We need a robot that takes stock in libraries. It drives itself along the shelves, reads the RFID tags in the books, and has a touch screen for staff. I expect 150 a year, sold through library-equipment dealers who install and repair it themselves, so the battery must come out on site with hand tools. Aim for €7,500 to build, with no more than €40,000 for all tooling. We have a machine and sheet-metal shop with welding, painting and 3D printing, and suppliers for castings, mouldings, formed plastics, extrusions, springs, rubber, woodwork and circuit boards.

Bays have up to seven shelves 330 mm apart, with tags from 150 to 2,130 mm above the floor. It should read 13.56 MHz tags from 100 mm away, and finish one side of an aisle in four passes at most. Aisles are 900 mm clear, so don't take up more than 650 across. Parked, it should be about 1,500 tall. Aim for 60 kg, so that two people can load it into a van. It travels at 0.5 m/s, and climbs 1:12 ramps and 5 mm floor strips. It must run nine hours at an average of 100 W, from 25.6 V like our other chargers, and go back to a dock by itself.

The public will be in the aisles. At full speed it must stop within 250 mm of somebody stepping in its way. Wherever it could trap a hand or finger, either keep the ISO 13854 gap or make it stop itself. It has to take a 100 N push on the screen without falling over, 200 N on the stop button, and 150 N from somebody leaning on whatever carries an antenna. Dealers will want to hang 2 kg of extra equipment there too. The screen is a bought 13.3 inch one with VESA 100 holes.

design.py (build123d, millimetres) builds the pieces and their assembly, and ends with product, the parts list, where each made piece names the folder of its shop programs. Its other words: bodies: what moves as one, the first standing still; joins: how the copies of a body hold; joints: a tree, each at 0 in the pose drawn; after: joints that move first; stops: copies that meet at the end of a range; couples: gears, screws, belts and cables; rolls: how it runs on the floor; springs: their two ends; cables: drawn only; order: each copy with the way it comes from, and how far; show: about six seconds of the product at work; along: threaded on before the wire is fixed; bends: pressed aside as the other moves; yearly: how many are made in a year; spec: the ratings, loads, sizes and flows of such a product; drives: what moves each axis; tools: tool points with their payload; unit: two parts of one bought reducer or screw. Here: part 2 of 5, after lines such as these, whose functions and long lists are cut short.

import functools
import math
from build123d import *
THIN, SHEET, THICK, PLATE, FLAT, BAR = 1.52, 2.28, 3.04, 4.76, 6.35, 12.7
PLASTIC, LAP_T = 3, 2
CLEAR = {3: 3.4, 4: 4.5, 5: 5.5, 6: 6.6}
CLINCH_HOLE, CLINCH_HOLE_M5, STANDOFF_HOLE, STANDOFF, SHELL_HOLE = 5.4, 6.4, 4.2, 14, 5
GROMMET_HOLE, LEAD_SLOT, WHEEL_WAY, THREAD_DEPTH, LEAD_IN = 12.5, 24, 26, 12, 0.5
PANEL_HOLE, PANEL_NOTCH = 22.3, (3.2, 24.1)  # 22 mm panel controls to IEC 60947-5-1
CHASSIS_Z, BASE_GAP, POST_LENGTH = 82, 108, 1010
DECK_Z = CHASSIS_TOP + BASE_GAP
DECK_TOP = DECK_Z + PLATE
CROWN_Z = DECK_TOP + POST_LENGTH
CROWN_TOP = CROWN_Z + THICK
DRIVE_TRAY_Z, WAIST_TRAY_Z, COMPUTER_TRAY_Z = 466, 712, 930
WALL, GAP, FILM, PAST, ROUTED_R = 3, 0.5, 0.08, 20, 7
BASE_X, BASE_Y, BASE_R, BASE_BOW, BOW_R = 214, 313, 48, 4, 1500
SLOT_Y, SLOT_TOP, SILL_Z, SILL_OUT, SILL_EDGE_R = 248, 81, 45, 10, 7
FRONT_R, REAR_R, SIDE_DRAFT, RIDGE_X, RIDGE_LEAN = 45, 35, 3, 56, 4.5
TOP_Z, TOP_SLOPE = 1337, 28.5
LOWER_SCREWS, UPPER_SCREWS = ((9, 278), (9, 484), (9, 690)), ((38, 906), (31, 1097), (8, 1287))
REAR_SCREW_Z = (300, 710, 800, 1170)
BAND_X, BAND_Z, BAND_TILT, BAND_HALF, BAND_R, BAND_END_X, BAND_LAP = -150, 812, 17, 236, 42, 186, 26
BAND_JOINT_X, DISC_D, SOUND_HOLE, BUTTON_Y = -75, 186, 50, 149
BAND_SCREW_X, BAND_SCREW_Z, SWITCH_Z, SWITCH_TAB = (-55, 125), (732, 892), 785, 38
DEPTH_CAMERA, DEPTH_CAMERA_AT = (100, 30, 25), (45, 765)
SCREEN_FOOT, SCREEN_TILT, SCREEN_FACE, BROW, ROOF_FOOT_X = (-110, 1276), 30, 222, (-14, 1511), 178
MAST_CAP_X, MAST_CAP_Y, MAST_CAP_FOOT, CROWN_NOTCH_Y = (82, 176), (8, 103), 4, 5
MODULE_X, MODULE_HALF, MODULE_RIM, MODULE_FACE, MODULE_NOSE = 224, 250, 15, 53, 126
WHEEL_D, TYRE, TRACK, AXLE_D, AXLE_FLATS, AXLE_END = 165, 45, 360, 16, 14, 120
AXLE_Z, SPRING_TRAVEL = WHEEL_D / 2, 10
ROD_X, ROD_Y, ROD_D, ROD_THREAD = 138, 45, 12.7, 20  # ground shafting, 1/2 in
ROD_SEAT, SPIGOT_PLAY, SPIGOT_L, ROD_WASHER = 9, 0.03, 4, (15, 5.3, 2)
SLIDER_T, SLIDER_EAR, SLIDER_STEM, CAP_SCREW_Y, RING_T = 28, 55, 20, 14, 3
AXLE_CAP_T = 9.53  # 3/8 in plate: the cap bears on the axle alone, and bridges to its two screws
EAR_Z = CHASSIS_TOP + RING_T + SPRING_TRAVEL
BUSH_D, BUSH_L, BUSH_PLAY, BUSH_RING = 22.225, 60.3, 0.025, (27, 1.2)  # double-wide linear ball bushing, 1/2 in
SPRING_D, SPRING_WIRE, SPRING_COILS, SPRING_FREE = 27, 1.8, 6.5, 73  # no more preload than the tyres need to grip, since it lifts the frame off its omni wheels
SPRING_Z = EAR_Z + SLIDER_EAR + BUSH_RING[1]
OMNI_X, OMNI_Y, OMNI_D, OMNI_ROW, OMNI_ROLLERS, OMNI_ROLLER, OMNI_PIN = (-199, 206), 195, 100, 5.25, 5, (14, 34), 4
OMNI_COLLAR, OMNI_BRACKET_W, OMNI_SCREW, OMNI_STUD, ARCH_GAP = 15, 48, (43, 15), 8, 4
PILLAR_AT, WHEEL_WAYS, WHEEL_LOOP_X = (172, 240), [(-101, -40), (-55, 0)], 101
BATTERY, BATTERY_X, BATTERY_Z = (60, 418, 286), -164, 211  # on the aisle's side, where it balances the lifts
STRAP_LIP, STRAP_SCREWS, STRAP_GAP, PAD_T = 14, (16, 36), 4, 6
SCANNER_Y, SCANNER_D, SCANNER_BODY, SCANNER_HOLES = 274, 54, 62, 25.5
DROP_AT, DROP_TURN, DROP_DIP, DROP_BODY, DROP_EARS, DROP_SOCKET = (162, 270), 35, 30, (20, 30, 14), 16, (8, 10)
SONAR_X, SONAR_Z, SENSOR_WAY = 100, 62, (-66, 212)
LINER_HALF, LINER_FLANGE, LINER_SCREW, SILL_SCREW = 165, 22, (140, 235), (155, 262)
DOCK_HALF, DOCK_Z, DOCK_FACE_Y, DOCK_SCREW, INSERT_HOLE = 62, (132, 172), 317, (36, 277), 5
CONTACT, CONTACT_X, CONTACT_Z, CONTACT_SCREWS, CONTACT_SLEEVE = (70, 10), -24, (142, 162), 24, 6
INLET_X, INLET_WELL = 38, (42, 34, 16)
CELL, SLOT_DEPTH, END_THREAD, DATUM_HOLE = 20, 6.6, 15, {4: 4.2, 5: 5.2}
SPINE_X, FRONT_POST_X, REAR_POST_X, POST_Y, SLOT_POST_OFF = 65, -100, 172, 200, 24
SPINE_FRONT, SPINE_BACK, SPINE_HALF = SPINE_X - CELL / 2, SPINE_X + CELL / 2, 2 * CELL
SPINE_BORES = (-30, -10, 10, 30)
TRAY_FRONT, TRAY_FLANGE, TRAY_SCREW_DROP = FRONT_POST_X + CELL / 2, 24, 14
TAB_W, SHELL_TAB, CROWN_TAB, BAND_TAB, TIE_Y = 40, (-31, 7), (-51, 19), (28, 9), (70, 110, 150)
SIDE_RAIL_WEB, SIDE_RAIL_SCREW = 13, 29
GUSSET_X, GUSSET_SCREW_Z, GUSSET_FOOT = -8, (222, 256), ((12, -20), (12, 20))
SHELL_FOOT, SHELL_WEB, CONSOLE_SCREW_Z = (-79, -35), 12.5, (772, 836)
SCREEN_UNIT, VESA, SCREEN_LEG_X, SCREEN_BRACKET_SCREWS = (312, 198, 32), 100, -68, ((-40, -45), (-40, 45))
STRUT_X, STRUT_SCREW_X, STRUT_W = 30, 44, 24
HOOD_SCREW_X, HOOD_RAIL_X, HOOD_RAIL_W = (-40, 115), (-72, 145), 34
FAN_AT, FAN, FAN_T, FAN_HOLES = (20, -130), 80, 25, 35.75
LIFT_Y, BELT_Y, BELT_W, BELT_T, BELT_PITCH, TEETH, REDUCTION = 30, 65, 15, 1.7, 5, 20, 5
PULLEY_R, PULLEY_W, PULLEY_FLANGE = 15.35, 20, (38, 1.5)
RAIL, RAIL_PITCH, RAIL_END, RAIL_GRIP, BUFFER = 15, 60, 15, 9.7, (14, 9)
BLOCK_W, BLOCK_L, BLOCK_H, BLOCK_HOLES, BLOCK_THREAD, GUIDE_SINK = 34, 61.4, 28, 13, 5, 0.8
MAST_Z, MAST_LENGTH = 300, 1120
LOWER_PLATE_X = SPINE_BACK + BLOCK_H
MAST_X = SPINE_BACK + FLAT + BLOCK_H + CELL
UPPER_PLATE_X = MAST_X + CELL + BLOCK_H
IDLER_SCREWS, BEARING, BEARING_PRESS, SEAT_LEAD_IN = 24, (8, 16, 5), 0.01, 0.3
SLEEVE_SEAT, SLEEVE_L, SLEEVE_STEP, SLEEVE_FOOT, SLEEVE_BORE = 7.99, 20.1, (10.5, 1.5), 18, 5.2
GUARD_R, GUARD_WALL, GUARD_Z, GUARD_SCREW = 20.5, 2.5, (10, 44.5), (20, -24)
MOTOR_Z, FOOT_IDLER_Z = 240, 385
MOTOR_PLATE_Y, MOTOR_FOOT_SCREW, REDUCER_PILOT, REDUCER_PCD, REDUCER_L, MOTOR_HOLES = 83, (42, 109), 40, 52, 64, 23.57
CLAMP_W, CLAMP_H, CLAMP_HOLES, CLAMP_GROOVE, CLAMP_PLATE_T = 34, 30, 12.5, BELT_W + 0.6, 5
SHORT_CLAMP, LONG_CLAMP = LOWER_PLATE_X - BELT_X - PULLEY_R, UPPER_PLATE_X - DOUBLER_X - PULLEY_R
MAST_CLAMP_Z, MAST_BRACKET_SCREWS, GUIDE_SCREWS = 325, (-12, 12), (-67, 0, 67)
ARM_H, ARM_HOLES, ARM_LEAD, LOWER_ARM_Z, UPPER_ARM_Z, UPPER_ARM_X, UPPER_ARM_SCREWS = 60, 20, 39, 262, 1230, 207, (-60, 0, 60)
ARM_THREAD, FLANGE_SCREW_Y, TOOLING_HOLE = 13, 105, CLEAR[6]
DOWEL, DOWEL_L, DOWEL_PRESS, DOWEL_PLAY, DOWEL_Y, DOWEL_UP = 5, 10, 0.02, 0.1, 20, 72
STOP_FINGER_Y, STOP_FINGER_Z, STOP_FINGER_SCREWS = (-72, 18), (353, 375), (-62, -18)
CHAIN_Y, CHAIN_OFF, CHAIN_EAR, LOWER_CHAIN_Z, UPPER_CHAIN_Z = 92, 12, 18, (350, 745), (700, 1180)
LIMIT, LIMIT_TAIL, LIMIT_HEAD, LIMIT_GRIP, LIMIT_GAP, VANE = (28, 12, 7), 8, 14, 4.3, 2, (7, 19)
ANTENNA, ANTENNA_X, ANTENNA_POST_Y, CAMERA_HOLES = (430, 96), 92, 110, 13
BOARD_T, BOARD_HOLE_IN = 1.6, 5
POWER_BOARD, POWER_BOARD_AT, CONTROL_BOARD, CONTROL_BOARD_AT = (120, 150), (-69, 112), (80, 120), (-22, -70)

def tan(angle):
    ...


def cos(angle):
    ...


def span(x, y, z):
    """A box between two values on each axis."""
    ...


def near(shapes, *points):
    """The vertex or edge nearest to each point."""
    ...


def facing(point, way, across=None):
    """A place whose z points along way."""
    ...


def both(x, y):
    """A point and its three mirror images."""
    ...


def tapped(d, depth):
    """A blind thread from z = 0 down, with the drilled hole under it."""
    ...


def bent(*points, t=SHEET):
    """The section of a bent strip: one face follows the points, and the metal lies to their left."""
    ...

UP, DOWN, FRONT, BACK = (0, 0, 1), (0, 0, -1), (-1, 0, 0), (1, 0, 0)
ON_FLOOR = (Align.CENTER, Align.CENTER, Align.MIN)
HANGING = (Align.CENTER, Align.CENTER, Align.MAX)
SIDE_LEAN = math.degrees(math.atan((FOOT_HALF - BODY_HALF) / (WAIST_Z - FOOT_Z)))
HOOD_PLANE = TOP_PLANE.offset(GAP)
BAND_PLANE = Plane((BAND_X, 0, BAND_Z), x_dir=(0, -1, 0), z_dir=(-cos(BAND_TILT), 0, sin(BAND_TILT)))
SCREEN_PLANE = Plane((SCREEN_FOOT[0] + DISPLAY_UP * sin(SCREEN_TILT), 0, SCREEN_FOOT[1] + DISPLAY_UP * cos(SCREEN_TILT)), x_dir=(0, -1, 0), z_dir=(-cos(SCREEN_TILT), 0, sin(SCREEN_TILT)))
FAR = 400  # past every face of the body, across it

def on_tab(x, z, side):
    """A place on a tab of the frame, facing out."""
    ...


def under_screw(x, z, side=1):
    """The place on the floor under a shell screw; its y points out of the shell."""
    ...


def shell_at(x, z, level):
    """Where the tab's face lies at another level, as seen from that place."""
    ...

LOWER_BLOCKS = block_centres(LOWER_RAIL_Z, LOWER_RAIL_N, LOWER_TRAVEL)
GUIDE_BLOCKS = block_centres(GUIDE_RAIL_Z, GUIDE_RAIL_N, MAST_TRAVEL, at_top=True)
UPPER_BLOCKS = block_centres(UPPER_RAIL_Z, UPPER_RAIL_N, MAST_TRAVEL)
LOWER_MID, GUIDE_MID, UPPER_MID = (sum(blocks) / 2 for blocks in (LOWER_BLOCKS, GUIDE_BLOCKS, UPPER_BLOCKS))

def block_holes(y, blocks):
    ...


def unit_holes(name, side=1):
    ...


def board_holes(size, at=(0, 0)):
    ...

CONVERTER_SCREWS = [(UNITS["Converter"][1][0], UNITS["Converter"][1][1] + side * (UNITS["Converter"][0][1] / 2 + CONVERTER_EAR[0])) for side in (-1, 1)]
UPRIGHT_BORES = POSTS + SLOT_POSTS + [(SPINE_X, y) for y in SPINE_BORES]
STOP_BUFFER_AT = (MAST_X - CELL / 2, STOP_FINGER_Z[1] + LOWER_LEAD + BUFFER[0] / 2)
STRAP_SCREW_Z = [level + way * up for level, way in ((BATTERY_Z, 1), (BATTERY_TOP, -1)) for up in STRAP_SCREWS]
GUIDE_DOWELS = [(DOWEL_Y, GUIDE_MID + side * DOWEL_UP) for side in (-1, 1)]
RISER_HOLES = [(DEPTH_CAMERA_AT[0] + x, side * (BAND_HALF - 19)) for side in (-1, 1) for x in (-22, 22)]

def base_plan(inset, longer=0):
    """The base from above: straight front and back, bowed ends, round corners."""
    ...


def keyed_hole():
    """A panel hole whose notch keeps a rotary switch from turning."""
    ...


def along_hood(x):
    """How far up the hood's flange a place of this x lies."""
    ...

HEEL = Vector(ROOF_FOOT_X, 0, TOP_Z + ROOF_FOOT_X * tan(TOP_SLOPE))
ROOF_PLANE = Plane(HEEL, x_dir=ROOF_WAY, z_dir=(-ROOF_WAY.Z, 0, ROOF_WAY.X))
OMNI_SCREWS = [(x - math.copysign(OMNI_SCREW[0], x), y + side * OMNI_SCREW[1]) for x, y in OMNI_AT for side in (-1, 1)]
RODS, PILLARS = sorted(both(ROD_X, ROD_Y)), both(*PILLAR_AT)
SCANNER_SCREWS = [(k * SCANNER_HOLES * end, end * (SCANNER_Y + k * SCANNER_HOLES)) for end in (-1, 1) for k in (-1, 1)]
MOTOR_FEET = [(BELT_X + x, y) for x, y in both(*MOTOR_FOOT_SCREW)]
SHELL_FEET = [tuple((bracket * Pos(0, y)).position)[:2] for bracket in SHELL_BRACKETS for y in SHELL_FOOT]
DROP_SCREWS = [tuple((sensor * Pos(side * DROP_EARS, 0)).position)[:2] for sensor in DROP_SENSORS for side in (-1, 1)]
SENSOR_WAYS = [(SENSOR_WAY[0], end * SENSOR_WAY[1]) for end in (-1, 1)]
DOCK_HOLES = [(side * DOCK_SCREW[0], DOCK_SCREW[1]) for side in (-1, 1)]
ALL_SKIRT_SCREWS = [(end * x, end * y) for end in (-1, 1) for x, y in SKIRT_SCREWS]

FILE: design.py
def chassis_plate():
    """A frame round one large window, with an ear at each corner for a drop sensor. It is cut away most toward the shelves, whose side carries the lifts."""
    wheel_side, shelf_side, beam = TRACK / 2 - TYRE / 2 - 4, OMNI_X[1] - OMNI_COLLAR, (SENSOR_WAY[1] - 14, SLOT_Y + 4)
    window = [(70, 50), (116, 80), (144, 160), (144, 174), (95, beam[0]), (-70, beam[0])]
    with BuildPart() as chassis:
        with BuildSketch():
            add(base_plan(5))
            with Locations([(side * (wheel_side + 50), 0) for side in (-1, 1)]):
                RectangleRounded(100, WHEEL_D + 14, 8, mode=Mode.SUBTRACT)
            with Locations([(side * ROD_X, 0) for side in (-1, 1)]):
                RectangleRounded(90, 2 * SLIDER_STEM + 16, 6, mode=Mode.SUBTRACT)
            with Locations([(OMNI_X[0] + OMNI_COLLAR - 25, end * OMNI_Y) for end in (-1, 1)]):
                RectangleRounded(50, OMNI_D - 10, 5, mode=Mode.SUBTRACT)
            with BuildSketch(mode=Mode.SUBTRACT) as waste:
                Polygon(*window, *[(x, -y) for x, y in window[::-1]], align=None)
                for end in (-1, 1):
                    corner = [(shelf_side, FAR), (shelf_side, 165), (wheel_side - 4, 70), (FAR, 70), (FAR, FAR)]
                    Polygon(*[(x, end * y) for x, y in corner[::end]], align=None)
                with Locations(both(89, beam[1] + 50)):
                    Rectangle(102, 100)
                fillet(waste.vertices(), 8)
            with Locations((0, -SCANNER_Y), (0, SCANNER_Y)):
                Circle(SCANNER_D / 2 + 1, mode=Mode.SUBTRACT)
            with Locations((0, -BASE_Y), (0, BASE_Y)):
                Rectangle(SCANNER_D / 2, SCANNER_D, mode=Mode.SUBTRACT)
            for places, d in ((SENSOR_WAYS, GROMMET_HOLE), (PILLARS, CLEAR[5]), (SCANNER_SCREWS, CLEAR[3]), (OMNI_SCREWS, 5), (both(*LINER_SCREW), 4), (DROP_SCREWS, 3), (both(*DROP_AT), DROP_SOCKET[0] + 1)):
                with Locations(places):
                    Circle(d / 2, mode=Mode.SUBTRACT)
        extrude(amount=PLATE)
    return chassis.part


def deck_plate():
    with BuildPart() as deck:
        with BuildSketch():
            add(base_plan(10))
            for (x, y), size in (((-95, 250), (110, 50)), ((100, 250), (110, 50)), ((62, 172), (110, 70)), ((162, 125), (52, 100)), ((-168, 125), (36, 110))):
                with Locations((x, -y), (x, y)):
                    RectangleRounded(*size, 12, mode=Mode.SUBTRACT)
            for places, d in ((PILLARS + UPRIGHT_BORES, CLEAR[5]), (MOTOR_FEET + list(GUSSET_FOOT), CLINCH_HOLE_M5), (ALL_SKIRT_SCREWS + SHELL_FEET + CONVERTER_SCREWS, 4), (DOCK_HOLES, CLEAR[4]),
                              (WHEEL_WAYS, WHEEL_WAY), (board_holes(POWER_BOARD, POWER_BOARD_AT), STANDOFF_HOLE)):
                with Locations(places):
                    Circle(d / 2, mode=Mode.SUBTRACT)
        extrude(amount=PLATE)
    return deck.part


def with_rod_seats(plate, z, way):
    """Four H7 holes, which locate the guide rods by their spigots."""
    with BuildPart() as seated:
        add(plate)
        with Locations([facing((x, y, z), way) for x, y in RODS]):
            CounterSinkHole(ROD_SEAT / 2, ROD_SEAT / 2 + SEAT_LEAD_IN, counter_sink_angle=90)
    return seated.part


def make_chassis():
    return with_rod_seats(chassis_plate(), PLATE, UP)


def make_deck():
    return with_rod_seats(deck_plate(), 0, DOWN)


def spacer(d, length, thread):
    """A round bar, tapped at both ends."""
    with BuildPart() as bar:
        Cylinder(d / 2, length, align=ON_FLOOR)
        chamfer(bar.edges().filter_by(GeomType.CIRCLE), LEAD_IN)
        with Locations(facing((0, 0, length), UP), facing((0, 0, 0), DOWN)):
            add(tapped(thread, THREAD_DEPTH), mode=Mode.SUBTRACT)
    return bar.part


def make_guide_rod():
    with BuildPart() as rod:
        Cylinder(ROD_D / 2, BASE_GAP, align=ON_FLOOR)
        with Locations((0, 0, BASE_GAP / 2)):
            Cylinder((ROD_SEAT - SPIGOT_PLAY) / 2, BASE_GAP + 2 * SPIGOT_L)
        chamfer([*rod.edges().filter_by(GeomType.CIRCLE).group_by(SortBy.RADIUS)[-1], *rod.edges().group_by(Axis.Z)[0], *rod.edges().group_by(Axis.Z)[-1]], SEAT_LEAD_IN)
        with Locations(facing((0, 0, BASE_GAP + SPIGOT_L), UP), facing((0, 0, -SPIGOT_L), DOWN)):
            add(tapped(5, ROD_THREAD), mode=Mode.SUBTRACT)
    return rod.part


def make_deck_pillar():
    return spacer(BAR, BASE_GAP, 5)


SLIDER_TOP, SLIDER_FOOT = EAR_Z + SLIDER_EAR - AXLE_Z, 0.3 - AXLE_D / 2


def slider_outline():
    ear, half, fork = EAR_Z - AXLE_Z, ROD_Y + SLIDER_T / 2, AXLE_FLATS / 2 + 0.1
    right = [(fork, AXLE_D / 2), (fork, SLIDER_FOOT), (SLIDER_STEM, SLIDER_FOOT), (SLIDER_STEM, ear), (half, ear), (half, SLIDER_TOP)]
    with BuildSketch(Plane.YZ) as outline:
        Polygon(*right, *[(-y, z) for y, z in right[::-1]], align=None)
        for side in (-1, 1):
            fillet(near(outline.vertices(), (side * fork, AXLE_D / 2), (side * SLIDER_STEM, ear)), 4.9)
            fillet(near(outline.vertices(), (side * half, SLIDER_TOP), (side * half, ear)), 2)
    return outline.sketch


def make_wheel_slider():
    """Rides on two rods in ball bushings; its fork takes the flats of the hub motor's axle. The origin is on the axle."""
    with BuildPart() as slider:
        extrude(slider_outline(), amount=SLIDER_T / 2, both=True)
        with Locations((0, -ROD_Y, SLIDER_TOP), (0, ROD_Y, SLIDER_TOP)):
            CounterSinkHole(BUSH_D / 2, BUSH_D / 2 + LEAD_IN, counter_sink_angle=90)
        with Locations((0, 0, SLIDER_TOP)):
            add(tapped(6, THREAD_DEPTH), mode=Mode.SUBTRACT)
        with Locations([facing((0, side * CAP_SCREW_Y, SLIDER_FOOT), DOWN) for side in (-1, 1)]):
            add(tapped(5, THREAD_DEPTH), mode=Mode.SUBTRACT)
    return slider.part


def make_axle_cap():
    with BuildPart() as cap:
        with BuildSketch():
            RectangleRounded(SLIDER_T, 2 * SLIDER_STEM + 6, 3)
            with Locations((0, -CAP_SCREW_Y), (0, CAP_SCREW_Y)):
                Circle(CLEAR[5] / 2, mode=Mode.SUBTRACT)
        extrude(amount=AXLE_CAP_T)
    return cap.part


def ring(outer, bore, length):
    with BuildPart() as tube:
        Cylinder(outer / 2, length, align=ON_FLOOR)
        Hole(bore / 2)
    return tube.part


def make_wheel_spring():
    return ring(SPRING_D, SPRING_D - 2 * SPRING_WIRE, DECK_Z - SPRING_Z)


def make_rebound_ring():
    """Stretched over a guide rod, where it cushions the slider's drop."""
    return ring(SLIDER_T, ROD_D - 0.3, RING_T)


def make_omni_bracket():
    """Hangs under the chassis, and holds an omni wheel at the very edge of the base. The origin is under the wheel."""
    axle, half = OMNI_D / 2, OMNI_BRACKET_W / 2
    with BuildPart() as bracket:
        with BuildSketch(Plane.XZ):
            add(bent((-OMNI_COLLAR, axle - 13), (-OMNI_COLLAR, CHASSIS_Z), (-OMNI_SCREW[0] - 10, CHASSIS_Z), t=PLATE))
        extrude(amount=half, both=True)
        with BuildSketch(Plane.YZ):
            Polygon((-12, axle - 13), (12, axle - 13), (half, axle + 8), (half, CHASSIS_Z), (-half, CHASSIS_Z), (-half, axle + 8), align=None)
            with Locations((0, axle)):
                Circle(OMNI_STUD / 2 + 0.1, mode=Mode.SUBTRACT)
        extrude(amount=-FAR, mode=Mode.INTERSECT)
        with Locations([(-OMNI_SCREW[0], side * OMNI_SCREW[1], CHASSIS_Z) for side in (-1, 1)]):
            Hole(CLEAR[5] / 2, 6)
    return bracket.part


def make_battery_strap():
    """A pan with lips all round, screwed to the front posts: one carries the pack, and one caps it. With the front shell and the cap off, the pack lifts out."""
    x, y, post = BATTERY[0] / 2 + 1, POST_Y + CELL / 2, FRONT_POST_X - BATTERY_X
    end, top = x - 4, STRAP_SCREWS[1] + 8
    with BuildPart() as strap:
        with BuildSketch(Plane.YZ):
            add(bent((y, top), (y, 0), (-y, 0), (-y, top), t=THIN))
        extrude(amount=FAR, both=True)
        with BuildSketch(Plane.XZ):
            Polygon((-end, -THIN), (end, -THIN), (end, STRAP_SCREWS[0] - 8), (post + 8, STRAP_SCREWS[0] - 8), (post + 8, top), (0, top), (-end, STRAP_LIP), align=None)
            with Locations([(post, z) for z in STRAP_SCREWS]):
                Circle(CLEAR[5] / 2, mode=Mode.SUBTRACT)
        extrude(amount=FAR, both=True, mode=Mode.INTERSECT)
        with BuildSketch(Plane.XZ):
            add(bent((x, STRAP_LIP), (x, 0), (-x, 0), (-x, STRAP_LIP), t=THIN))
        extrude(amount=POST_Y, both=True)
    return strap.part


def make_slot_liner():
    """The black back wall of a scanner slot; it hangs under the chassis and carries the sill."""
    floor = SILL_Z - WALL
    with BuildPart() as liner:
        with BuildSketch(Plane.YZ):
            add(bent((SLOT_Y + LINER_FLANGE + 2, floor), (SLOT_Y - 1, floor), (SLOT_Y - 1, CHASSIS_Z), (SLOT_Y - LINER_FLANGE, CHASSIS_Z)))
        extrude(amount=LINER_HALF, both=True)
        for side in (-1, 1):
            with Locations((side * LINER_SCREW[0], LINER_SCREW[1], CHASSIS_Z)):
                Hole(CLEAR[4] / 2, 3)
            with Locations((side * SILL_SCREW[0], SILL_SCREW[1], floor)):
                Hole(CLINCH_HOLE / 2, 3)
            with Locations(facing((side * SONAR_X, SLOT_Y, SONAR_Z), (0, 1, 0))):
                Hole(8.15, 4)
    return liner.part


DOCK_WALL, INLET_Y = 8, DOCK_FACE_Y - INLET_WELL[2]
CONTACT_HOLES = [facing((CONTACT_X + side * CONTACT_SCREWS, DOCK_FACE_Y, z), (0, 1, 0), BACK) for z in CONTACT_Z for side in (-1, 1)]


def make_charging_block():
    """Hangs under the deck and looks out through the skirt, with the two contacts, and the hand charger's socket in a well."""
    back, neck, roof = DOCK_SCREW[1] - 8, DOCK_FACE_Y - 14, DOCK_Z[1] - 4
    with BuildPart() as block:
        with BuildSketch(Plane.YZ):
            Polygon((DOCK_FACE_Y, DOCK_Z[0]), (DOCK_FACE_Y, DOCK_Z[1]), (neck, DOCK_Z[1]), (neck, DECK_Z), (back, DECK_Z), (back, DECK_Z - 12),
                    (neck - DOCK_WALL, DECK_Z - 12), (neck - DOCK_WALL, roof), (DOCK_FACE_Y - DOCK_WALL, roof), (DOCK_FACE_Y - DOCK_WALL, DOCK_Z[0]), align=None)
        extrude(amount=DOCK_HALF, both=True)
        add(span((INLET_X - INLET_WELL[0] / 2 - 3, DOCK_HALF), (INLET_Y - DOCK_WALL, DOCK_FACE_Y), DOCK_Z))
        with Locations(CONTACT_HOLES):
            Hole(CONTACT_SLEEVE / 2 + 0.1, DOCK_WALL)
        floor = facing((INLET_X, INLET_Y, sum(DOCK_Z) / 2), (0, 1, 0), BACK)
        with BuildSketch(floor):
            SlotOverall(*INLET_WELL[:2])
        extrude(amount=INLET_WELL[2], mode=Mode.SUBTRACT)
        with Locations(floor):
            Hole(PANEL_HOLE / 2 + 0.15, DOCK_WALL)
        with Locations([(x, y, DECK_Z) for x, y in DOCK_HOLES]):
            Hole(INSERT_HOLE / 2, 13)
    return block.part


def make_charging_contact():
    with BuildPart() as contact:
        with BuildSketch():
            SlotOverall(*CONTACT)
        extrude(amount=THICK)
        with Locations([(side * CONTACT_SCREWS, 0, THICK) for side in (-1, 1)]):
            CounterSinkHole(CLEAR[3] / 2, 3.36, counter_sink_angle=90)
    return contact.part


def make_shell_bracket():
    """A web on edge, which reaches from the deck over the trim band to the lowest screw of the front shell."""
    z, inner, outer = LOWER_SCREWS[0][1], SHELL_FOOT[0] - 8, SHELL_FOOT[1] + 8
    pad = Pos(0, 0, z) * Rot(math.degrees(math.atan(tan(SIDE_LEAN) * cos(SIDE_DRAFT))), 0, 0)
    with BuildPart() as bracket:
        with BuildSketch(Plane.XZ.offset(-outer)):
            add(bent((-10, DECK_TOP), (SHELL_WEB, DECK_TOP), (SHELL_WEB, DECK_TOP + 12)))
        extrude(amount=outer - inner)
        with BuildSketch(Plane(pad)):
            add(bent((SHELL_WEB, -14), (SHELL_WEB, 0), (-9, 0)))
        extrude(amount=12, both=True)
        with BuildSketch(Plane.YZ.offset(SHELL_WEB - SHEET)):
            Polygon((inner, DECK_TOP + 12), (outer, DECK_TOP + 12), *[tuple((pad * Pos(0, -14, up)).position)[1:] for up in (-12, 12)], align=None)
        extrude(amount=SHEET)
        with Locations([(0, y, DECK_TOP) for y in SHELL_FOOT]):
            Hole(CLEAR[4] / 2, 4)
        with Locations(pad * facing((0, 0, 0), (0, 1, 0))):
            Hole(CLINCH_HOLE / 2, 4)
    return bracket.part


# ---------------------------------------------------------------- tower frame, all

SLOT = [(3.1, 0), (3.1, 1.8), (5.3, 1.8), (5.3, 3.6), (2.3, SLOT_DEPTH)]


def slot_section(cells):
    """A T-slot profile, one cell wide in x and so many in y."""
    centres = [(k - (cells - 1) / 2) * CELL for k in range(cells)]
    slot = [(CELL / 2 - deep, wide) for wide, deep in SLOT]
    hollow = [(8.2, 2.8), (5.3, 2.8), (5.3, 3.6), (2.3, SLOT_DEPTH)]
    with BuildSketch() as section:
        Rectangle(CELL, cells * CELL)
        chamfer(section.vertices(), 1)
        mouths = [Location((0, y), turn) for y in centres for turn in (0, 180)] + [Location((0, centres[0]), -90), Location((0, centres[-1]), 90)]
        with Locations(mouths):
            Polygon(*slot, *[(x, -y) for x, y in slot[::-1]], align=None, mode=Mode.SUBTRACT)
        for y in centres[1:]:
            with Locations((0, y - CELL / 2)):
                half = hollow + [(-a, b) for a, b in hollow[::-1]]
                Polygon(*half, *[(-a, -b) for a, b in half], align=None, mode=Mode.SUBTRACT)
        with Locations([(0, y) for y in centres]):
            Circle(2.1, mode=Mode.SUBTRACT)
    return section.sketch


def upright(cells, length, ends, cross):
    """cross: (point on a face, inward direction, diameter, depth) of each hole across it."""
    with BuildPart() as bar:
        extrude(slot_section(cells), amount=length, dir=UP)
        with Locations([(0, (k - (cells - 1) / 2) * CELL, z) for k in range(cells) for z in ends]):
            Hole(2.5, END_THREAD)
        for point, way, d, deep in cross:
            with Locations(facing(point, way)):
                Cylinder(d / 2, deep, align=ON_FLOOR, mode=Mode.SUBTRACT)
    return bar.part


# Each screw runs on through its T-nut into a cross hole, which sets the height of what it holds
TRAY_SCREW_Z = [level - TRAY_SCREW_DROP for level in (DRIVE_TRAY_Z, WAIST_TRAY_Z, COMPUTER_TRAY_Z)]
SIDE_RAIL_Z = [UPPER_SCREWS[1][1] + side * SIDE_RAIL_SCREW for side in (-1, 1)]
POST_HOLES = [*[((-CELL / 2, 0, z - DECK_TOP), BACK, DATUM_HOLE[d], CELL) for d, levels in ((5, TRAY_SCREW_Z), (4, REAR_SCREW_Z)) for z in levels],
              *[((0, -CELL / 2, z - DECK_TOP), (0, 1, 0), DATUM_HOLE[5], CELL) for z in (*STRAP_SCREW_Z, *CONSOLE_SCREW_Z, *SIDE_RAIL_Z)]]
SPINE_HOLES = [*[((-CELL / 2, side * SPINE_BORES[-1], z - DECK_TOP), BACK, DATUM_HOLE[5], CELL) for z in TRAY_SCREW_Z for side in (-1, 1)],
               *[((CELL / 2, y, z - DECK_TOP), FRONT, DOWEL + DOWEL_PLAY, DOWEL) for y, z in GUIDE_DOWELS]]
MAST_HOLES = [((-CELL / 2, MAST_X - STOP_BUFFER_AT[0], STOP_BUFFER_AT[1] - MAST_Z), BACK, DATUM_HOLE[4], CELL)]


def make_post():
    return upright(1, POST_LENGTH, (0, POST_LENGTH), POST_HOLES)


def make_spine():
    return upright(4, POST_LENGTH, (0, POST_LENGTH), SPINE_HOLES)


def make_mast():
    return upright(2, MAST_LENGTH, (MAST_LENGTH,), MAST_HOLES)


def make_spine_gusset():
    top = GUSSET_SCREW_Z[1] - DECK_TOP + 9
    outer = SPINE_HALF + SHEET
    with BuildPart() as gusset:
        with BuildSketch(Plane.YZ.offset(GUSSET_X)):
            add(bent((-outer, top), (-outer, 0), (outer, 0), (outer, top)))
        extrude(amount=SPINE_BACK - GUSSET_X)
        with BuildSketch(Plane.XZ):
            Polygon((GUSSET_X, -1), (SPINE_FRONT - 3, -1), (SPINE_FRONT - 3, 9), (SPINE_BACK - 1, 9), (SPINE_BACK - 1, top), (SPINE_FRONT - 3, top), (GUSSET_X, 20), align=None)
            with Locations([(SPINE_X, z - DECK_TOP) for z in GUSSET_SCREW_Z]):
                Circle(CLEAR[5] / 2, mode=Mode.SUBTRACT)
        extrude(amount=FAR, both=True, mode=Mode.INTERSECT)
        with Locations(GUSSET_FOOT):
            Hole(CLEAR[5] / 2, 4)
    return gusset.part


def shell_tab(level, t, x, z, root=SHELL_TAB, upright=False):
    """A tab of the plate that lies at this level, bent up or down against the inside of a seam strip, on the +y side; it tapers if its root is wider."""
    way = 1 if z > level else -1
    face, tip = level if way > 0 else level + t, z + way * 11
    points = [(-36, face), *[(0, h) if upright else shell_at(x, z, h) for h in (face, tip)]]
    edges = [[(a, face - way * 5), (a, face + way * 8), (b, tip), (b, tip + way * 5)] for a, b in zip(root, SHELL_TAB)]
    with BuildPart() as tab:
        with BuildSketch(Plane(under_screw(x, z) * Plane.YZ.location)):
            add(bent(*points[::way], t=t))
        extrude(amount=2 * TAB_W, both=True)
        with BuildSketch(Plane(under_screw(x, z) * Plane.XZ.location)):
            Polygon(*edges[0], *edges[1][::-1], align=None)
        extrude(amount=FAR, both=True, mode=Mode.INTERSECT)
        with Locations(under_screw(x, z) * facing((0, 0, z), (0, 1, 0)) if upright else on_tab(x, z, 1)):
            Hole(CLINCH_HOLE / 2, 4)
    return tab.part


def tab_root(x, z):
    return [tuple((under_screw(x, z) * Pos(along, -16)).position)[:2] for along in SHELL_TAB[::-1]]


def tray(level, shell_screw, band_z=None):
    """A shelf between the front posts and the spine, with tabs for the shell and the band, and holes in its front for cable ties."""
    front, back, top, edge = TRAY_FRONT + 8, SPINE_FRONT - 13, level + SHEET, BAND_HALF - PLASTIC
    if band_z:
        wing = BAND_SCREW_X[1] + BAND_TAB[0] / 2
        half = [(front, 0), (back, 0), (back, POST_Y - 22), (wing, POST_Y + 5), (wing, edge - 8), (front, edge - 8)]
    else:
        root = tab_root(*shell_screw)
        half = [(front, 0), (back, 0), (back, POST_Y + 12), *root, (front, POST_Y + 12)]
    with BuildPart() as shelf:
        with BuildSketch(Plane.XY.offset(level)):
            Polygon(*half, align=None)
        extrude(amount=SHEET, dir=UP)
        add(shell_tab(level, SHEET, *shell_screw))
        if band_z:
            points = [(edge - 20, level), (edge, level), (edge, band_z + BAND_TAB[1])] if band_z > level else [(edge, band_z - BAND_TAB[1]), (edge, top), (edge - 20, top)]
            for at in BAND_SCREW_X:
                with BuildSketch(Plane.YZ.offset(at)):
                    add(bent(*points))
                extrude(amount=BAND_TAB[0] / 2, both=True)
                with Locations(facing((at, edge, band_z), (0, 1, 0))):
                    Hole(CLINCH_HOLE / 2, 4)
        for points, reach in (([(front + 5, top), (TRAY_FRONT, top), (TRAY_FRONT, level - TRAY_FLANGE)], POST_Y + 12), ([(SPINE_FRONT, level - TRAY_FLANGE), (SPINE_FRONT, top), (back - 5, top)], SPINE_HALF)):
            with BuildSketch(Plane.XZ):
                add(bent(*points))
            extrude(amount=-reach)
        with BuildSketch(Plane.YZ):
            with Locations([(y, level - TRAY_SCREW_DROP) for y in (SPINE_BORES[-1], *TIE_Y, POST_Y)]):
                Circle(CLEAR[5] / 2)  # the hole opposite each spine screw lets a driver through
        extrude(amount=FAR, both=True, mode=Mode.SUBTRACT)
        mirror(about=Plane.XZ)
    return shelf.part


def drilled(part, level, *patterns):
    """A plate with its patterns of holes: (places, diameter)."""
    with BuildPart() as plate:
        add(part)
        for places, d in patterns:
            with Locations([(x, y, level) for x, y in places]):
                Hole(d / 2, 5)
    return plate.part


DRIVE_TRAY_SCREWS = unit_holes("Wheel driver") + unit_holes("Lift driver", -1) + unit_holes("Lift driver")
COMPUTER_TRAY_SCREWS = unit_holes("Computer") + unit_holes("RFID reader") + unit_holes("Router")


def make_drive_tray():
    return drilled(tray(DRIVE_TRAY_Z, LOWER_SCREWS[1]), DRIVE_TRAY_Z, (DRIVE_TRAY_SCREWS, CLEAR[4]))


def make_waist_tray():
    """On the far side the band's two tabs rise on, and carry the main switch and the brake release."""
    foot = BAND_SCREW_Z[0] + BAND_TAB[1]
    with BuildPart() as shelf:
        add(tray(WAIST_TRAY_Z, LOWER_SCREWS[2], BAND_SCREW_Z[0]))
        with BuildSketch(Plane.XZ.offset(PLASTIC - BAND_HALF)):
            with Locations([(x, SWITCH_Z) for x in BAND_SCREW_X]):
                Rectangle(BAND_TAB[0], SWITCH_Z - foot, align=(Align.CENTER, Align.MAX))
                Circle(SWITCH_TAB / 2)
                add(keyed_hole(), mode=Mode.SUBTRACT)
        extrude(amount=SHEET)
    return drilled(shelf.part, WAIST_TRAY_Z, (unit_holes("Safety relay") + RISER_HOLES, CLEAR[4]), (board_holes(CONTROL_BOARD, CONTROL_BOARD_AT), STANDOFF_HOLE))


def make_computer_tray():
    return drilled(tray(COMPUTER_TRAY_Z, UPPER_SCREWS[0], BAND_SCREW_Z[1]), COMPUTER_TRAY_Z, (COMPUTER_TRAY_SCREWS, CLEAR[4]))


def make_side_rail():
    """Ties a front post to a rear one and carries the middle screw of the upper front shell; on the near side it is turned over."""
    (x, z), post = UPPER_SCREWS[1], POST_Y + CELL / 2
    level, ends, root = z - SIDE_RAIL_WEB - SHEET, (FRONT_POST_X - 12, REAR_POST_X + 12), tab_root(*UPPER_SCREWS[1])
    with BuildPart() as rail:
        with BuildSketch(Plane.YZ.offset(ends[0])):
            add(bent((post + 14, level + SHEET), (post, level + SHEET), (post, z - SIDE_RAIL_SCREW - 9)))
        extrude(amount=ends[1] - ends[0])
        with BuildSketch(Plane.XY.offset(level)):
            Polygon((ends[0], post + 10), (ends[1], post + 10), (ends[1], post + 14), *root, (ends[0], post + 14), align=None)
        extrude(amount=SHEET, dir=UP)
        add(shell_tab(level, SHEET, x, z, upright=True) & span((-FAR, FAR), (post + 10, FAR), (level, z + FAR)))
        with Locations([facing((at, post, z - SIDE_RAIL_SCREW), (0, 1, 0)) for at in (FRONT_POST_X, REAR_POST_X)]):
            Hole(CLEAR[5] / 2, 4)
    return rail.part


STRUT_SCREWS = [(STRUT_SCREW_X, side * VESA / 2) for side in (-1, 1)]
FAN_SCREWS = [(FAN_AT[0] + k * FAN_HOLES, FAN_AT[1] + k * FAN_HOLES) for k in (-1, 1)]


def make_crown_plate():
    """Ties the tops of the posts and the spine, and lets the mast through."""
    front, back, edge = FRONT_POST_X - 12, REAR_POST_X + 14, POST_Y + 22
    with BuildPart() as crown:
        with BuildSketch(Plane.XY.offset(CROWN_Z)) as plate:
            Polygon((front, -edge), (back, -edge), (back, CROWN_NOTCH_Y), (SPINE_BACK + 4, CROWN_NOTCH_Y), (SPINE_BACK + 4, 120), (back, POST_Y - 14), (back, edge), (front, edge), align=None)
            fillet(plate.vertices(), 10)
            with Locations((20, 125)):
                RectangleRounded(80, 110, 12, mode=Mode.SUBTRACT)
            with Locations((120, -98)):
                RectangleRounded(76, 160, 12, mode=Mode.SUBTRACT)  # the lower module's leads rise into it
            with Locations((-68, -130), (-68, 130)):
                RectangleRounded(50, 90, 12, mode=Mode.SUBTRACT)
            with Locations(FAN_AT):
                Circle(FAN / 2 - 2, mode=Mode.SUBTRACT)
            for places, d in ((UPRIGHT_BORES, CLEAR[5]), (FAN_SCREWS, CLINCH_HOLE), (STRUT_SCREWS + list(SCREEN_BRACKET_SCREWS), CLEAR[4])):
                with Locations(places):
                    Circle(d / 2, mode=Mode.SUBTRACT)
        extrude(amount=THICK)
        tab = shell_tab(CROWN_Z, THICK, *UPPER_SCREWS[2], CROWN_TAB)
        add([tab, tab.mirror(Plane.XZ)])
    return crown.part

def make_hood_rail():
    """Stands on a front and a rear post; the hood's flange lies on its slope."""
    front, back = HOOD_RAIL_X

    def height(x):
        return TOP_Z + GAP / cos(TOP_SLOPE) + x * tan(TOP_SLOPE)

    foot = CROWN_TOP + SHEET
    with BuildPart() as rail:
        with BuildSketch(Plane.XZ):
            add(bent((REAR_POST_X + 10, foot), (back, foot), (back, height(back)), (front, height(front)), (front, foot), (FRONT_POST_X - 10, foot)))
        extrude(amount=HOOD_RAIL_W / 2, both=True)
        with Locations((FRONT_POST_X, 0, foot), (REAR_POST_X, 0, foot)):
            Hole(CLEAR[5] / 2, 4)
        with Locations([HOOD_PLANE.location * Pos(along_hood(x), 0) for x in HOOD_SCREW_X]):
            Hole(CLINCH_HOLE / 2, 4)
    return rail.part


SCREEN_BACK = SCREEN_PLANE.offset(-WALL - GAP - SCREEN_UNIT[2])


def make_screen_bracket():
    top = SCREEN_BACK.from_local_coords((0, VESA / 2 + 12))
    knee = (SCREEN_LEG_X, top.Z - (top.X - SCREEN_LEG_X) / tan(SCREEN_TILT))
    with BuildPart() as bracket:
        with BuildSketch(Plane.XZ):
            add(bent((top.X, top.Z), knee, (SCREEN_LEG_X, CROWN_TOP), (SCREEN_BRACKET_SCREWS[0][0] + 14, CROWN_TOP)))
        extrude(amount=VESA / 2 + 14, both=True)
        with BuildSketch(SCREEN_BACK):
            RectangleRounded(64, 64, 10)
            with Locations(both(VESA / 2, VESA / 2)):
                Circle(CLEAR[4] / 2)  # VESA 100
        extrude(amount=4, both=True, mode=Mode.SUBTRACT)
        with Locations([(x, y, CROWN_TOP) for x, y in SCREEN_BRACKET_SCREWS]):
            Hole(CLINCH_HOLE / 2, 4)
    return bracket.part


def make_screen_strut():
    """Props the screen from an upper VESA screw against a hand's push."""
    under = SCREEN_BACK.offset(-SHEET)
    top, knee = (under.from_local_coords((0, VESA / 2 + up)) for up in (10, -14))
    with BuildPart() as strut:
        with BuildSketch(Plane.XZ):
            add(bent((top.X, top.Z), (knee.X, knee.Z), (STRUT_X, CROWN_TOP), (STRUT_SCREW_X + 9, CROWN_TOP)))
        extrude(amount=STRUT_W / 2, both=True)
        with Locations(under.location * Pos(0, VESA / 2)):
            Hole(CLEAR[4] / 2, 4)
        with Locations((STRUT_SCREW_X, 0, CROWN_TOP)):
            Hole(CLINCH_HOLE / 2, 4)
    return strut.part


CONSOLE_PLANE = BAND_PLANE.offset(-WALL)


def make_console_bracket():
    """Backs the band between the front posts, and carries the buttons and the speaker."""
    half, deep = POST_Y - CELL / 2, 70
    with BuildPart() as bracket:
        with BuildSketch(Plane.XZ):
            add(bent((half, -deep), (half, 0), (-half, 0), (-half, -deep)))
        extrude(amount=52, both=True)
        with Locations((-BUTTON_Y, 0), (BUTTON_Y, 0)):
            Hole(PANEL_HOLE / 2, 4)
        Hole(SOUND_HOLE / 2, 4)
        with Locations([CONSOLE_PLANE.location.inverse() * facing((FRONT_POST_X, side * half, z), (0, side, 0)) for side in (-1, 1) for z in CONSOLE_SCREW_Z]):
            Hole(CLEAR[5] / 2, 4)
    return bracket.part


RISER_H = DEPTH_CAMERA_AT[1] - DEPTH_CAMERA[1] / 2 - WAIST_TRAY_Z - SHEET


def make_camera_riser():
    with BuildPart() as riser:
        with BuildSketch():
            SlotOverall(58, 14)
            with Locations([(x - DEPTH_CAMERA_AT[0], 0) for x, _ in RISER_HOLES[:2]]):
                Circle(CLEAR[4] / 2 + 0.1, mode=Mode.SUBTRACT)
        extrude(amount=RISER_H)
    return riser.part


# ---------------------------------------------------------------- lifts, all


def lift_plate(outline, *patterns, sunk=()):
    """A 6.35 plate drawn in y and z, with patterns of holes (places, diameter), and countersinks (places, thread, depth of the head) in its front."""
    with BuildPart() as plate:
        with BuildSketch(Plane.YZ) as face:
            Polygon(*outline, align=None)
            fillet(face.vertices(), 3)
            for places, d in patterns:
                with Locations(places):
                    Circle(d / 2, mode=Mode.SUBTRACT)
        extrude(amount=FLAT, dir=BACK)
        for places, d, sink in sunk:
            with Locations([facing((0, y, z), FRONT) for y, z in places]):
                CounterSinkHole(CLEAR[d] / 2, 1.12 * d + sink, counter_sink_angle=90)
    return plate.part


def clamp_holes(side, z):
    return [(side * BELT_Y + y, z) for y in (-CLAMP_HOLES, CLAMP_HOLES)]


LOWER_ARM_SCREWS = [(-LIFT_Y, LOWER_ARM_Z + z) for z in (-ARM_HOLES, ARM_HOLES)]
FINGER_SCREWS = [(y, sum(STOP_FINGER_Z) / 2) for y in STOP_FINGER_SCREWS]
UPPER_ARM_FOOT = [(LIFT_Y, UPPER_MID + z) for z in UPPER_ARM_SCREWS]
GUIDE_PLATE_SCREWS = [(SPINE_BORES[2], GUIDE_MID + z) for z in GUIDE_SCREWS]
PLATE_IN, PLATE_OUT, PLATE_CHAIN = LIFT_Y - 22, BELT_Y + CLAMP_W / 2 + 1, CHAIN_Y + 10


def make_lower_carriage():
    low, high = LOWER_BLOCKS[0] - BLOCK_L / 2, LOWER_BLOCKS[1] + BLOCK_L / 2 + 14
    outline = [(-PLATE_IN, low - 6), (-PLATE_IN, high), (-PLATE_CHAIN, high), (-PLATE_CHAIN, high - 45), (-PLATE_OUT, high - 64), (-PLATE_OUT, LOWER_MID - 16), (-LIFT_Y - 22, low + 20), (-LIFT_Y - 22, low - 6)]
    return lift_plate(outline, (block_holes(-LIFT_Y, LOWER_BLOCKS) + clamp_holes(-1, LOWER_MID), CLEAR[4]), ([(-CHAIN_Y, LOWER_CHAIN_Z[0] + CHAIN_EAR)], 4), sunk=[(LOWER_ARM_SCREWS + FINGER_SCREWS, 5, 0)])


def make_stop_finger():
    """Reaches from the lower carriage under a buffer on the mast, so that the two modules can't come nearer than a hand's gap."""
    with BuildPart() as finger:
        with BuildSketch(Plane.YZ):
            with Locations((sum(STOP_FINGER_Y) / 2, sum(STOP_FINGER_Z) / 2)):
                Rectangle(STOP_FINGER_Y[1] - STOP_FINGER_Y[0], STOP_FINGER_Z[1] - STOP_FINGER_Z[0])
            with Locations(FINGER_SCREWS):
                Circle(2.5, mode=Mode.SUBTRACT)
        extrude(amount=BAR)
    return finger.part


def make_upper_carriage():
    low, high = UPPER_BLOCKS[0] - BLOCK_L / 2, UPPER_BLOCKS[1] + BLOCK_L / 2
    outline = [(PLATE_IN, low), (PLATE_CHAIN, low), (PLATE_CHAIN, low + 45), (PLATE_OUT, low + 64), (PLATE_OUT, UPPER_MID + 16), (LIFT_Y + 22, high - 30), (LIFT_Y + 22, high), (PLATE_IN, high)]
    return lift_plate(outline, (block_holes(LIFT_Y, UPPER_BLOCKS) + clamp_holes(1, UPPER_MID), CLEAR[4]), ([(CHAIN_Y, UPPER_CHAIN_Z[0] + CHAIN_EAR)], 4), sunk=[(UPPER_ARM_FOOT, 5, 0)])


def make_guide_plate():
    """Holds the two blocks that the mast runs through, and anchors the doubling belt. Two dowels set it plumb on the spine."""
    low, high, edge = GUIDE_BLOCKS[0] - BLOCK_L / 2, GUIDE_BLOCKS[1] + BLOCK_L / 2, LIFT_Y + 22
    outline = [(0, low), (edge, low), (edge, GUIDE_MID - 30), (PLATE_OUT + 2, GUIDE_MID - 15), (PLATE_OUT + 2, GUIDE_MID + 15), (edge, GUIDE_MID + 30), (edge, high), (0, high)]
    return lift_plate(outline, (GUIDE_PLATE_SCREWS, CLEAR[5]), (GUIDE_DOWELS, DOWEL - DOWEL_PRESS), (clamp_holes(1, GUIDE_MID), CLEAR[4]), sunk=[(block_holes(LIFT_Y, GUIDE_BLOCKS), 4, GUIDE_SINK)])


MAST_FOOT_SCREWS = [(LIFT_Y, MAST_CLAMP_Z + z) for z in MAST_BRACKET_SCREWS]


def make_mast_foot():
    """Joins the foot of the mast to its drive belt."""
    low, high = MAST_CLAMP_Z - 21, MAST_CLAMP_Z + 21
    outline = [(LIFT_Y - 10, low), (PLATE_OUT + 2, low), (PLATE_OUT + 2, high), (LIFT_Y - 10, high)]
    return lift_plate(outline, (MAST_FOOT_SCREWS, CLEAR[5]), (clamp_holes(1, MAST_CLAMP_Z), CLEAR[4]))


LOWER_ARM_X, UPPER_ROOT_X = LOWER_PLATE_X + FLAT, UPPER_PLATE_X + FLAT
LOWER_ARM_TOOLING = [(x, LOWER_ARM_Z) for x in (LOWER_ARM_X + 18, MODULE_X - 18)]
UPPER_ARM_TOOLING = [((UPPER_ROOT_X + UPPER_ARM_X) / 2, z) for z in (UPPER_MID - 30, (UPPER_MID + UPPER_ARM_Z) / 2, UPPER_ARM_Z)]


def arm_plate(outline, tooling, window=None):
    """The flat of an arm, in 12.7 plate, with the holes that hold it on the mill."""
    with BuildPart() as bar:
        with BuildSketch(Plane.XZ):
            Polygon(*outline, align=None)
            with Locations(tooling):
                Circle(TOOLING_HOLE / 2, mode=Mode.SUBTRACT)
            if window:
                with Locations((Vector(tooling[0]) + Vector(tooling[1])) / 2):
                    RectangleRounded(*window, 10, mode=Mode.SUBTRACT)
        extrude(amount=BAR / 2, both=True)
    return bar.part


def lower_arm_plate(spare=0):
    """spare: the stock for milling on the root and the tip."""
    root, tip, low, high = LOWER_ARM_X - spare, MODULE_X + spare, LOWER_ARM_Z - ARM_H / 2, LOWER_ARM_Z + ARM_H / 2
    return arm_plate([(root, low), (tip, low), (tip, high), (root, high)], LOWER_ARM_TOOLING, (44, 32))


def upper_arm_plate(spare=0):
    root, tip, foot, low, high = UPPER_ROOT_X - spare, MODULE_X + spare, UPPER_MID - 75, UPPER_ARM_Z - ARM_H / 2, UPPER_ARM_Z + ARM_H / 2
    return arm_plate([(root, foot), (UPPER_ARM_X, foot), (UPPER_ARM_X, low), (tip, low), (tip, high), (root, high)], UPPER_ARM_TOOLING)


def arm(plate, root_x, root_z, tip_z):
    """Root and tip are milled square and parallel, and tapped for the carriage and for the module."""
    with BuildPart() as bar:
        add(plate)
        with Locations([facing((root_x, 0, z), FRONT) for z in root_z] + [facing((MODULE_X, 0, tip_z + z), BACK) for z in (-ARM_HOLES, ARM_HOLES)]):
            add(tapped(5, ARM_THREAD), mode=Mode.SUBTRACT)
    return bar.part


def make_lower_arm():
    return arm(lower_arm_plate(), LOWER_ARM_X, [z for _, z in LOWER_ARM_SCREWS], LOWER_ARM_Z)


def make_upper_arm():
    return arm(upper_arm_plate(), UPPER_ROOT_X, [z for _, z in UPPER_ARM_FOOT], UPPER_ARM_Z)


def make_module_flange():
    """Spreads the arm's two screws over the module's thin back."""
    with BuildPart() as flange:
        with BuildSketch():
            RectangleRounded(2 * FLANGE_SCREW_Y + 20, ARM_H, 8)
            with GridLocations(FLANGE_SCREW_Y + 20, 1, 2, 1):
                RectangleRounded(70, 28, 10, mode=Mode.SUBTRACT)
            with Locations(both(FLANGE_SCREW_Y, ARM_HOLES)):
                Circle(2, mode=Mode.SUBTRACT)
            with Locations((0, -ARM_HOLES), (0, ARM_HOLES)):
                Circle(CLEAR[5] / 2, mode=Mode.SUBTRACT)
        extrude(amount=PLATE)
    return flange.part


def clamp_block(height):
    """Stands between a plate and a belt, which lies in its groove."""
    with BuildPart() as block:
        Box(CLAMP_W, CLAMP_H, height, align=HANGING)
        Box(CLAMP_GROOVE, CLAMP_H, BELT_T, align=HANGING, mode=Mode.SUBTRACT)
        with Locations((-CLAMP_HOLES, 0), (CLAMP_HOLES, 0)):
            Hole(CLEAR[4] / 2)
    return block.part


def make_short_clamp_block():
    return clamp_block(SHORT_CLAMP)


def make_long_clamp_block():
    return clamp_block(LONG_CLAMP)


def make_limit_flag():
    """Lies on a belt clamp's plate; its vane passes over the limit sensors on the spine."""
    face = BELT_Y - SPINE_HALF - LIMIT[2] - LIMIT_GAP
    with BuildPart() as flag:
        with BuildSketch():
            RectangleRounded(CLAMP_W + 1, 10, 2)
            with Locations((0, VANE[1] / 2)):
                Rectangle(18, VANE[1])
            with Locations((-CLAMP_HOLES, 0), (CLAMP_HOLES, 0)):
                Circle(CLEAR[4] / 2, mode=Mode.SUBTRACT)
        extrude(amount=THIN)
        with BuildSketch(Plane.XZ.offset(-VANE[1])):
            add(bent((0, 0), (face, 0), (face, 18), t=THIN))
        extrude(amount=VANE[1] - VANE[0])
    return flag.part


def make_motor_plate():
    """The reducer's pilot goes through it; its foot stands on the deck."""
    axis, half = MOTOR_Z - DECK_TOP, MOTOR_FOOT_SCREW[0] + 9
    with BuildPart() as plate:
        with BuildSketch(Plane.YZ):
            add(bent((0, axis + 34), (0, 0), (MOTOR_FOOT_SCREW[1] - MOTOR_PLATE_Y + 10, 0), t=PLATE))
        extrude(amount=half, both=True)
        with BuildSketch(Plane.XZ):
            Polygon((-half, 0), (half, 0), (half, 25), (27, axis + 34), (-27, axis + 34), (-half, 25), align=None)
            with Locations((0, axis)):
                Circle(REDUCER_PILOT / 2 + 0.15, mode=Mode.SUBTRACT)
                with PolarLocations(REDUCER_PCD / 2, 4, 45):
                    Circle(CLEAR[5] / 2, mode=Mode.SUBTRACT)
        extrude(amount=FAR, both=True, mode=Mode.INTERSECT)
        with Locations([(side * MOTOR_FOOT_SCREW[0], MOTOR_FOOT_SCREW[1] - MOTOR_PLATE_Y) for side in (-1, 1)]):
            Hole(CLEAR[5] / 2, 6)
    return plate.part


def make_idler_bracket():
    """Slides in a profile's slot to tension the belt."""
    with BuildPart() as bracket:
        with BuildSketch():
            RectangleRounded(CELL - 1, 2 * IDLER_SCREWS + 16, 3)
            with Locations((0, -IDLER_SCREWS), (0, IDLER_SCREWS)):
                Circle(CLEAR[5] / 2, mode=Mode.SUBTRACT)
            Circle(2.5, mode=Mode.SUBTRACT)
        extrude(amount=FLAT)
    return bracket.part


SLEEVE_SHOULDER = BELT_Y - PULLEY_W / 2 - SPINE_HALF - FLAT


def make_idler_sleeve():
    """An idler's axle. It is a little longer than the idler, so that the screw doesn't load the bearings."""
    with BuildPart() as sleeve:
        Cylinder(SLEEVE_SEAT / 2, SLEEVE_L, align=ON_FLOOR)  # g6 seat for two 688 bearings
        chamfer(sleeve.edges().sort_by(Axis.Z)[-1], SEAT_LEAD_IN)
        Cylinder(SLEEVE_STEP[0] / 2, SLEEVE_STEP[1], align=HANGING)
        with Locations((0, 0, -SLEEVE_STEP[1])):
            Cylinder(SLEEVE_FOOT / 2, SLEEVE_SHOULDER - SLEEVE_STEP[1], align=HANGING)
        Hole(SLEEVE_BORE / 2)
    return sleeve.part


def make_idler_guard():
    """Shuts fingers out of the head idler's nips, which rise out of the hood with the mast; a key in the mast's slot keeps it from turning."""
    outer, (low, top) = GUARD_R + GUARD_WALL, GUARD_Z
    with BuildPart() as guard:
        with BuildSketch(Plane.XY.offset(low)):
            Circle(outer)
            with Locations((0, outer / 2 + 1)):
                Rectangle(2 * outer, outer + 2)
            with Locations(Vector(GUARD_SCREW) * 0.8):
                Circle(6)
        extrude(amount=top - low)
        with BuildSketch(Plane.XY.offset(low)):
            Circle(GUARD_R)
            with Locations((-PULLEY_R, outer), (PULLEY_R, outer)):
                Rectangle(7.5, 2 * outer)
        extrude(amount=top - low - GUARD_WALL, mode=Mode.SUBTRACT)
        with Locations(GUARD_SCREW):
            Box(11, 11, top, align=ON_FLOOR)
            Box(5.6, 11, 1.4, align=HANGING)
            Hole(CLEAR[4] / 2)
    return guard.part


def make_mast_cap():
    """Lies flush with the roof when the mast is down; brushes close the finger's gap round it."""
    (front, back), (right, left) = MAST_CAP_X, MAST_CAP_Y
    roof = Plane(HEEL - Vector(MAST_X, LIFT_Y, MAST_Z + MAST_LENGTH), z_dir=ROOF_PLANE.z_dir)
    with BuildPart() as cap:
        with BuildSketch():
            with Locations(((front + back) / 2 - MAST_X, (right + left) / 2 - LIFT_Y)):
                RectangleRounded(back - front, left - right, 9)
        extrude(amount=60)
        split(bisect_by=roof, keep=Keep.BOTTOM)
        with Locations([(side * CELL / 2, 0, 60) for side in (-1, 1)]):
            CounterBoreHole(CLEAR[5] / 2 + 0.1, 5.5, 60 - MAST_CAP_FOOT)
    return cap.part


def make_antenna_post():
    return spacer(BAR, ANTENNA_X - THIN, 4)


def circuit_board(size, holes):
    with BuildPart() as board:
        with BuildSketch():
            RectangleRounded(*size, 3)
            for places, d in holes:
                with Locations(places):
                    Circle(d / 2, mode=Mode.SUBTRACT)
        extrude(amount=BOARD_T)
    return board.part


ANTENNA_HOLES = (([(-ANTENNA_POST_Y, 0), (ANTENNA_POST_Y, 0)], 4.3), ([(-CAMERA_HOLES, 0), (CAMERA_HOLES, 0)], 3.2), ([(0, 0)], 15))
ANTENNA_PLUG = (65, -20)


def make_antenna_board():
    """A 13.56 MHz figure of eight, with a lobe on each side of the camera."""
    return circuit_board(ANTENNA, ANTENNA_HOLES)


def make_power_board():
    return circuit_board(POWER_BOARD, [(board_holes(POWER_BOARD), 3.2)])


def make_control_board():
    return circuit_board(CONTROL_BOARD, [(board_holes(CONTROL_BOARD), 3.2)])



KEY = {3: 2.5, 4: 3, 5: 4}


def turned(*half):
    """A solid of revolution about z, from its half section."""
    with BuildPart() as part:
        with BuildSketch(Plane.XZ):
            Polygon(*half, align=None)
        revolve(axis=Axis.Z)
    return part.part


def with_socket(body, top, key, deep):
    with BuildPart() as screw:
        add(body)
        with BuildSketch(Plane.XY.offset(top)):
            RegularPolygon(key / 2, 6, major_radius=False)
        extrude(amount=-deep, mode=Mode.SUBTRACT)
    return screw.part


def shank(d, length):
    return (0, -length), (0.39 * d, -length), (d / 2, 0.12 * d - length)


def cap_screw(d, length):
    head = {3: 5.5, 4: 7, 5: 8.5}[d] / 2
    return with_socket(turned(*shank(d, length), (d / 2, 0), (head, 0), (head, d), (0, d)), d, KEY[d], 0.55 * d)


def washer_screw(d, length, washer):
    """A cap screw with its captive spring washer, which the origin lies under."""
    head = 0.875 * d
    return with_socket(turned(*shank(d, length - washer), (d / 2, 0), (head, 0), (head, washer - 0.2), (head - 0.4, washer), (head, washer + 0.2), (head, washer + d), (0, washer + d)), washer + d, KEY[d], 0.55 * d)


def button_screw(d, length):
    return with_socket(turned(*shank(d, length), (d / 2, 0), (0.95 * d, 0), (0.86 * d, 0.22 * d), (0.39 * d, 0.55 * d), (0, 0.55 * d)), 0.55 * d, {3: 2, 4: 2.5, 5: 3}[d], 0.33 * d)


def sunk_screw(d, length):
    return with_socket(turned(*shank(d, length), (d / 2, -0.62 * d), (1.12 * d, 0), (0, 0)), 0, {3: 2, 4: 2.5, 5: 3}[d], 0.4 * d)


def set_screw(d, length):
    return with_socket(turned(*shank(d, length), (d / 2, 0), (0, 0)), 0, d / 2, 0.45 * d)


def hex_nut(d, flats, high):
    with BuildPart() as nut:
        with BuildSketch():
            RegularPolygon(flats / 2, 6, major_radius=False)
            Circle(d / 2, mode=Mode.SUBTRACT)
        extrude(amount=high)
    return nut.part


def lock_nut(d, flats, hexagon, high):
    return hex_nut(d, flats, hexagon) + turned((d / 2, hexagon), (0.47 * flats, hexagon), (0.4 * flats, high), (d / 2, high))


def dowel():
    r = DOWEL / 2
    return turned((0, 0), (r - LEAD_IN, 0), (r, LEAD_IN), (r, DOWEL_L - LEAD_IN), (r - LEAD_IN, DOWEL_L), (0, DOWEL_L))


def clinch_nut(d, hole, body):
    return turned((d / 2, -0.9), (hole / 2, -0.9), (hole / 2, 0), (body / 2, 0), (body / 2, 2), (d / 2, 2))


def bonding_nut():
    return turned((2, 0), (9, 0), (9, 1.2), (4, 1.2), (4, 5), (2, 5))


NUT_TOP, NUT_FOOT = 1.8, 5.6


def slot_nut(d, length, holes=(0,)):
    """A T-nut or nut bar: z = 0 is the profile's face, and x runs along the slot."""
    with BuildPart() as nut:
        with BuildSketch(Plane.YZ):
            Polygon((-5, -NUT_TOP), (-5, -3.5), (-2.9, -NUT_FOOT), (2.9, -NUT_FOOT), (5, -3.5), (5, -NUT_TOP), align=None)
        extrude(amount=length / 2, both=True)
        with Locations([(x, 0) for x in holes]):
            Hole(d / 2, 10)
    return nut.part


def rail_marks(count):
    return [(k - count / 2) * RAIL_PITCH for k in range(count + 1)]


def nut_bar(count):
    return slot_nut(4, count * RAIL_PITCH + 2 * RAIL_END, rail_marks(count))


def rail_section(play):
    half = [(RAIL / 2 + play, -play), (RAIL / 2 + play, 5), (5.5 + play, 7), (5.5 + play, 9.5), (RAIL / 2 + play, 11.5), (RAIL / 2 + play, RAIL + play)]
    with BuildSketch() as section:
        Polygon(*half, *[(-y, z) for y, z in half[::-1]], align=None)
    return section.sketch


def guide_rail(count):
    with BuildPart() as rail:
        with BuildSketch(Plane.YZ):
            add(rail_section(0))
        extrude(amount=count * RAIL_PITCH / 2 + RAIL_END, both=True)
        with Locations([(x, 0, RAIL) for x in rail_marks(count)]):
            CounterBoreHole(CLEAR[4] / 2, 3.75, RAIL - RAIL_GRIP)
    return rail.part


def guide_block():
    with BuildPart() as block:
        add(span((-20, 20), (-BLOCK_W / 2, BLOCK_W / 2), (4.3, BLOCK_H)))
        add(span((-BLOCK_L / 2, BLOCK_L / 2), (0.5 - BLOCK_W / 2, BLOCK_W / 2 - 0.5), (4.3, BLOCK_H - 1)))  # end caps with wipers
        with BuildSketch(Plane.YZ):
            add(rail_section(0.03))
        extrude(amount=BLOCK_L, both=True, mode=Mode.SUBTRACT)
        with Locations([(x, y, BLOCK_H) for x, y in both(BLOCK_HOLES, BLOCK_HOLES)]):
            Hole(2, BLOCK_THREAD)
    return block.part


def belt(length):
    with BuildPart() as loop:
        with BuildSketch(Plane.XZ):
            with Locations((0, length / 2)):
                SlotCenterToCenter(length, 2 * (PULLEY_R + BELT_T), rotation=90)
                SlotCenterToCenter(length, 2 * PULLEY_R, rotation=90, mode=Mode.SUBTRACT)
        extrude(amount=BELT_W / 2, both=True)
    return loop.part


def clamp_plate():
    with BuildPart() as plate:
        Box(CLAMP_W, CLAMP_H, CLAMP_PLATE_T, align=ON_FLOOR)
        with Locations((-CLAMP_HOLES, 0), (CLAMP_HOLES, 0)):
            Hole(2)
    return plate.part


OUTPUT_D, OUTPUT_L, PILOT_H, HUB = 14, 33, 3, (25, 8)
PULLEY_FROM = MOTOR_PLATE_Y + PLATE - BELT_Y - PULLEY_W / 2
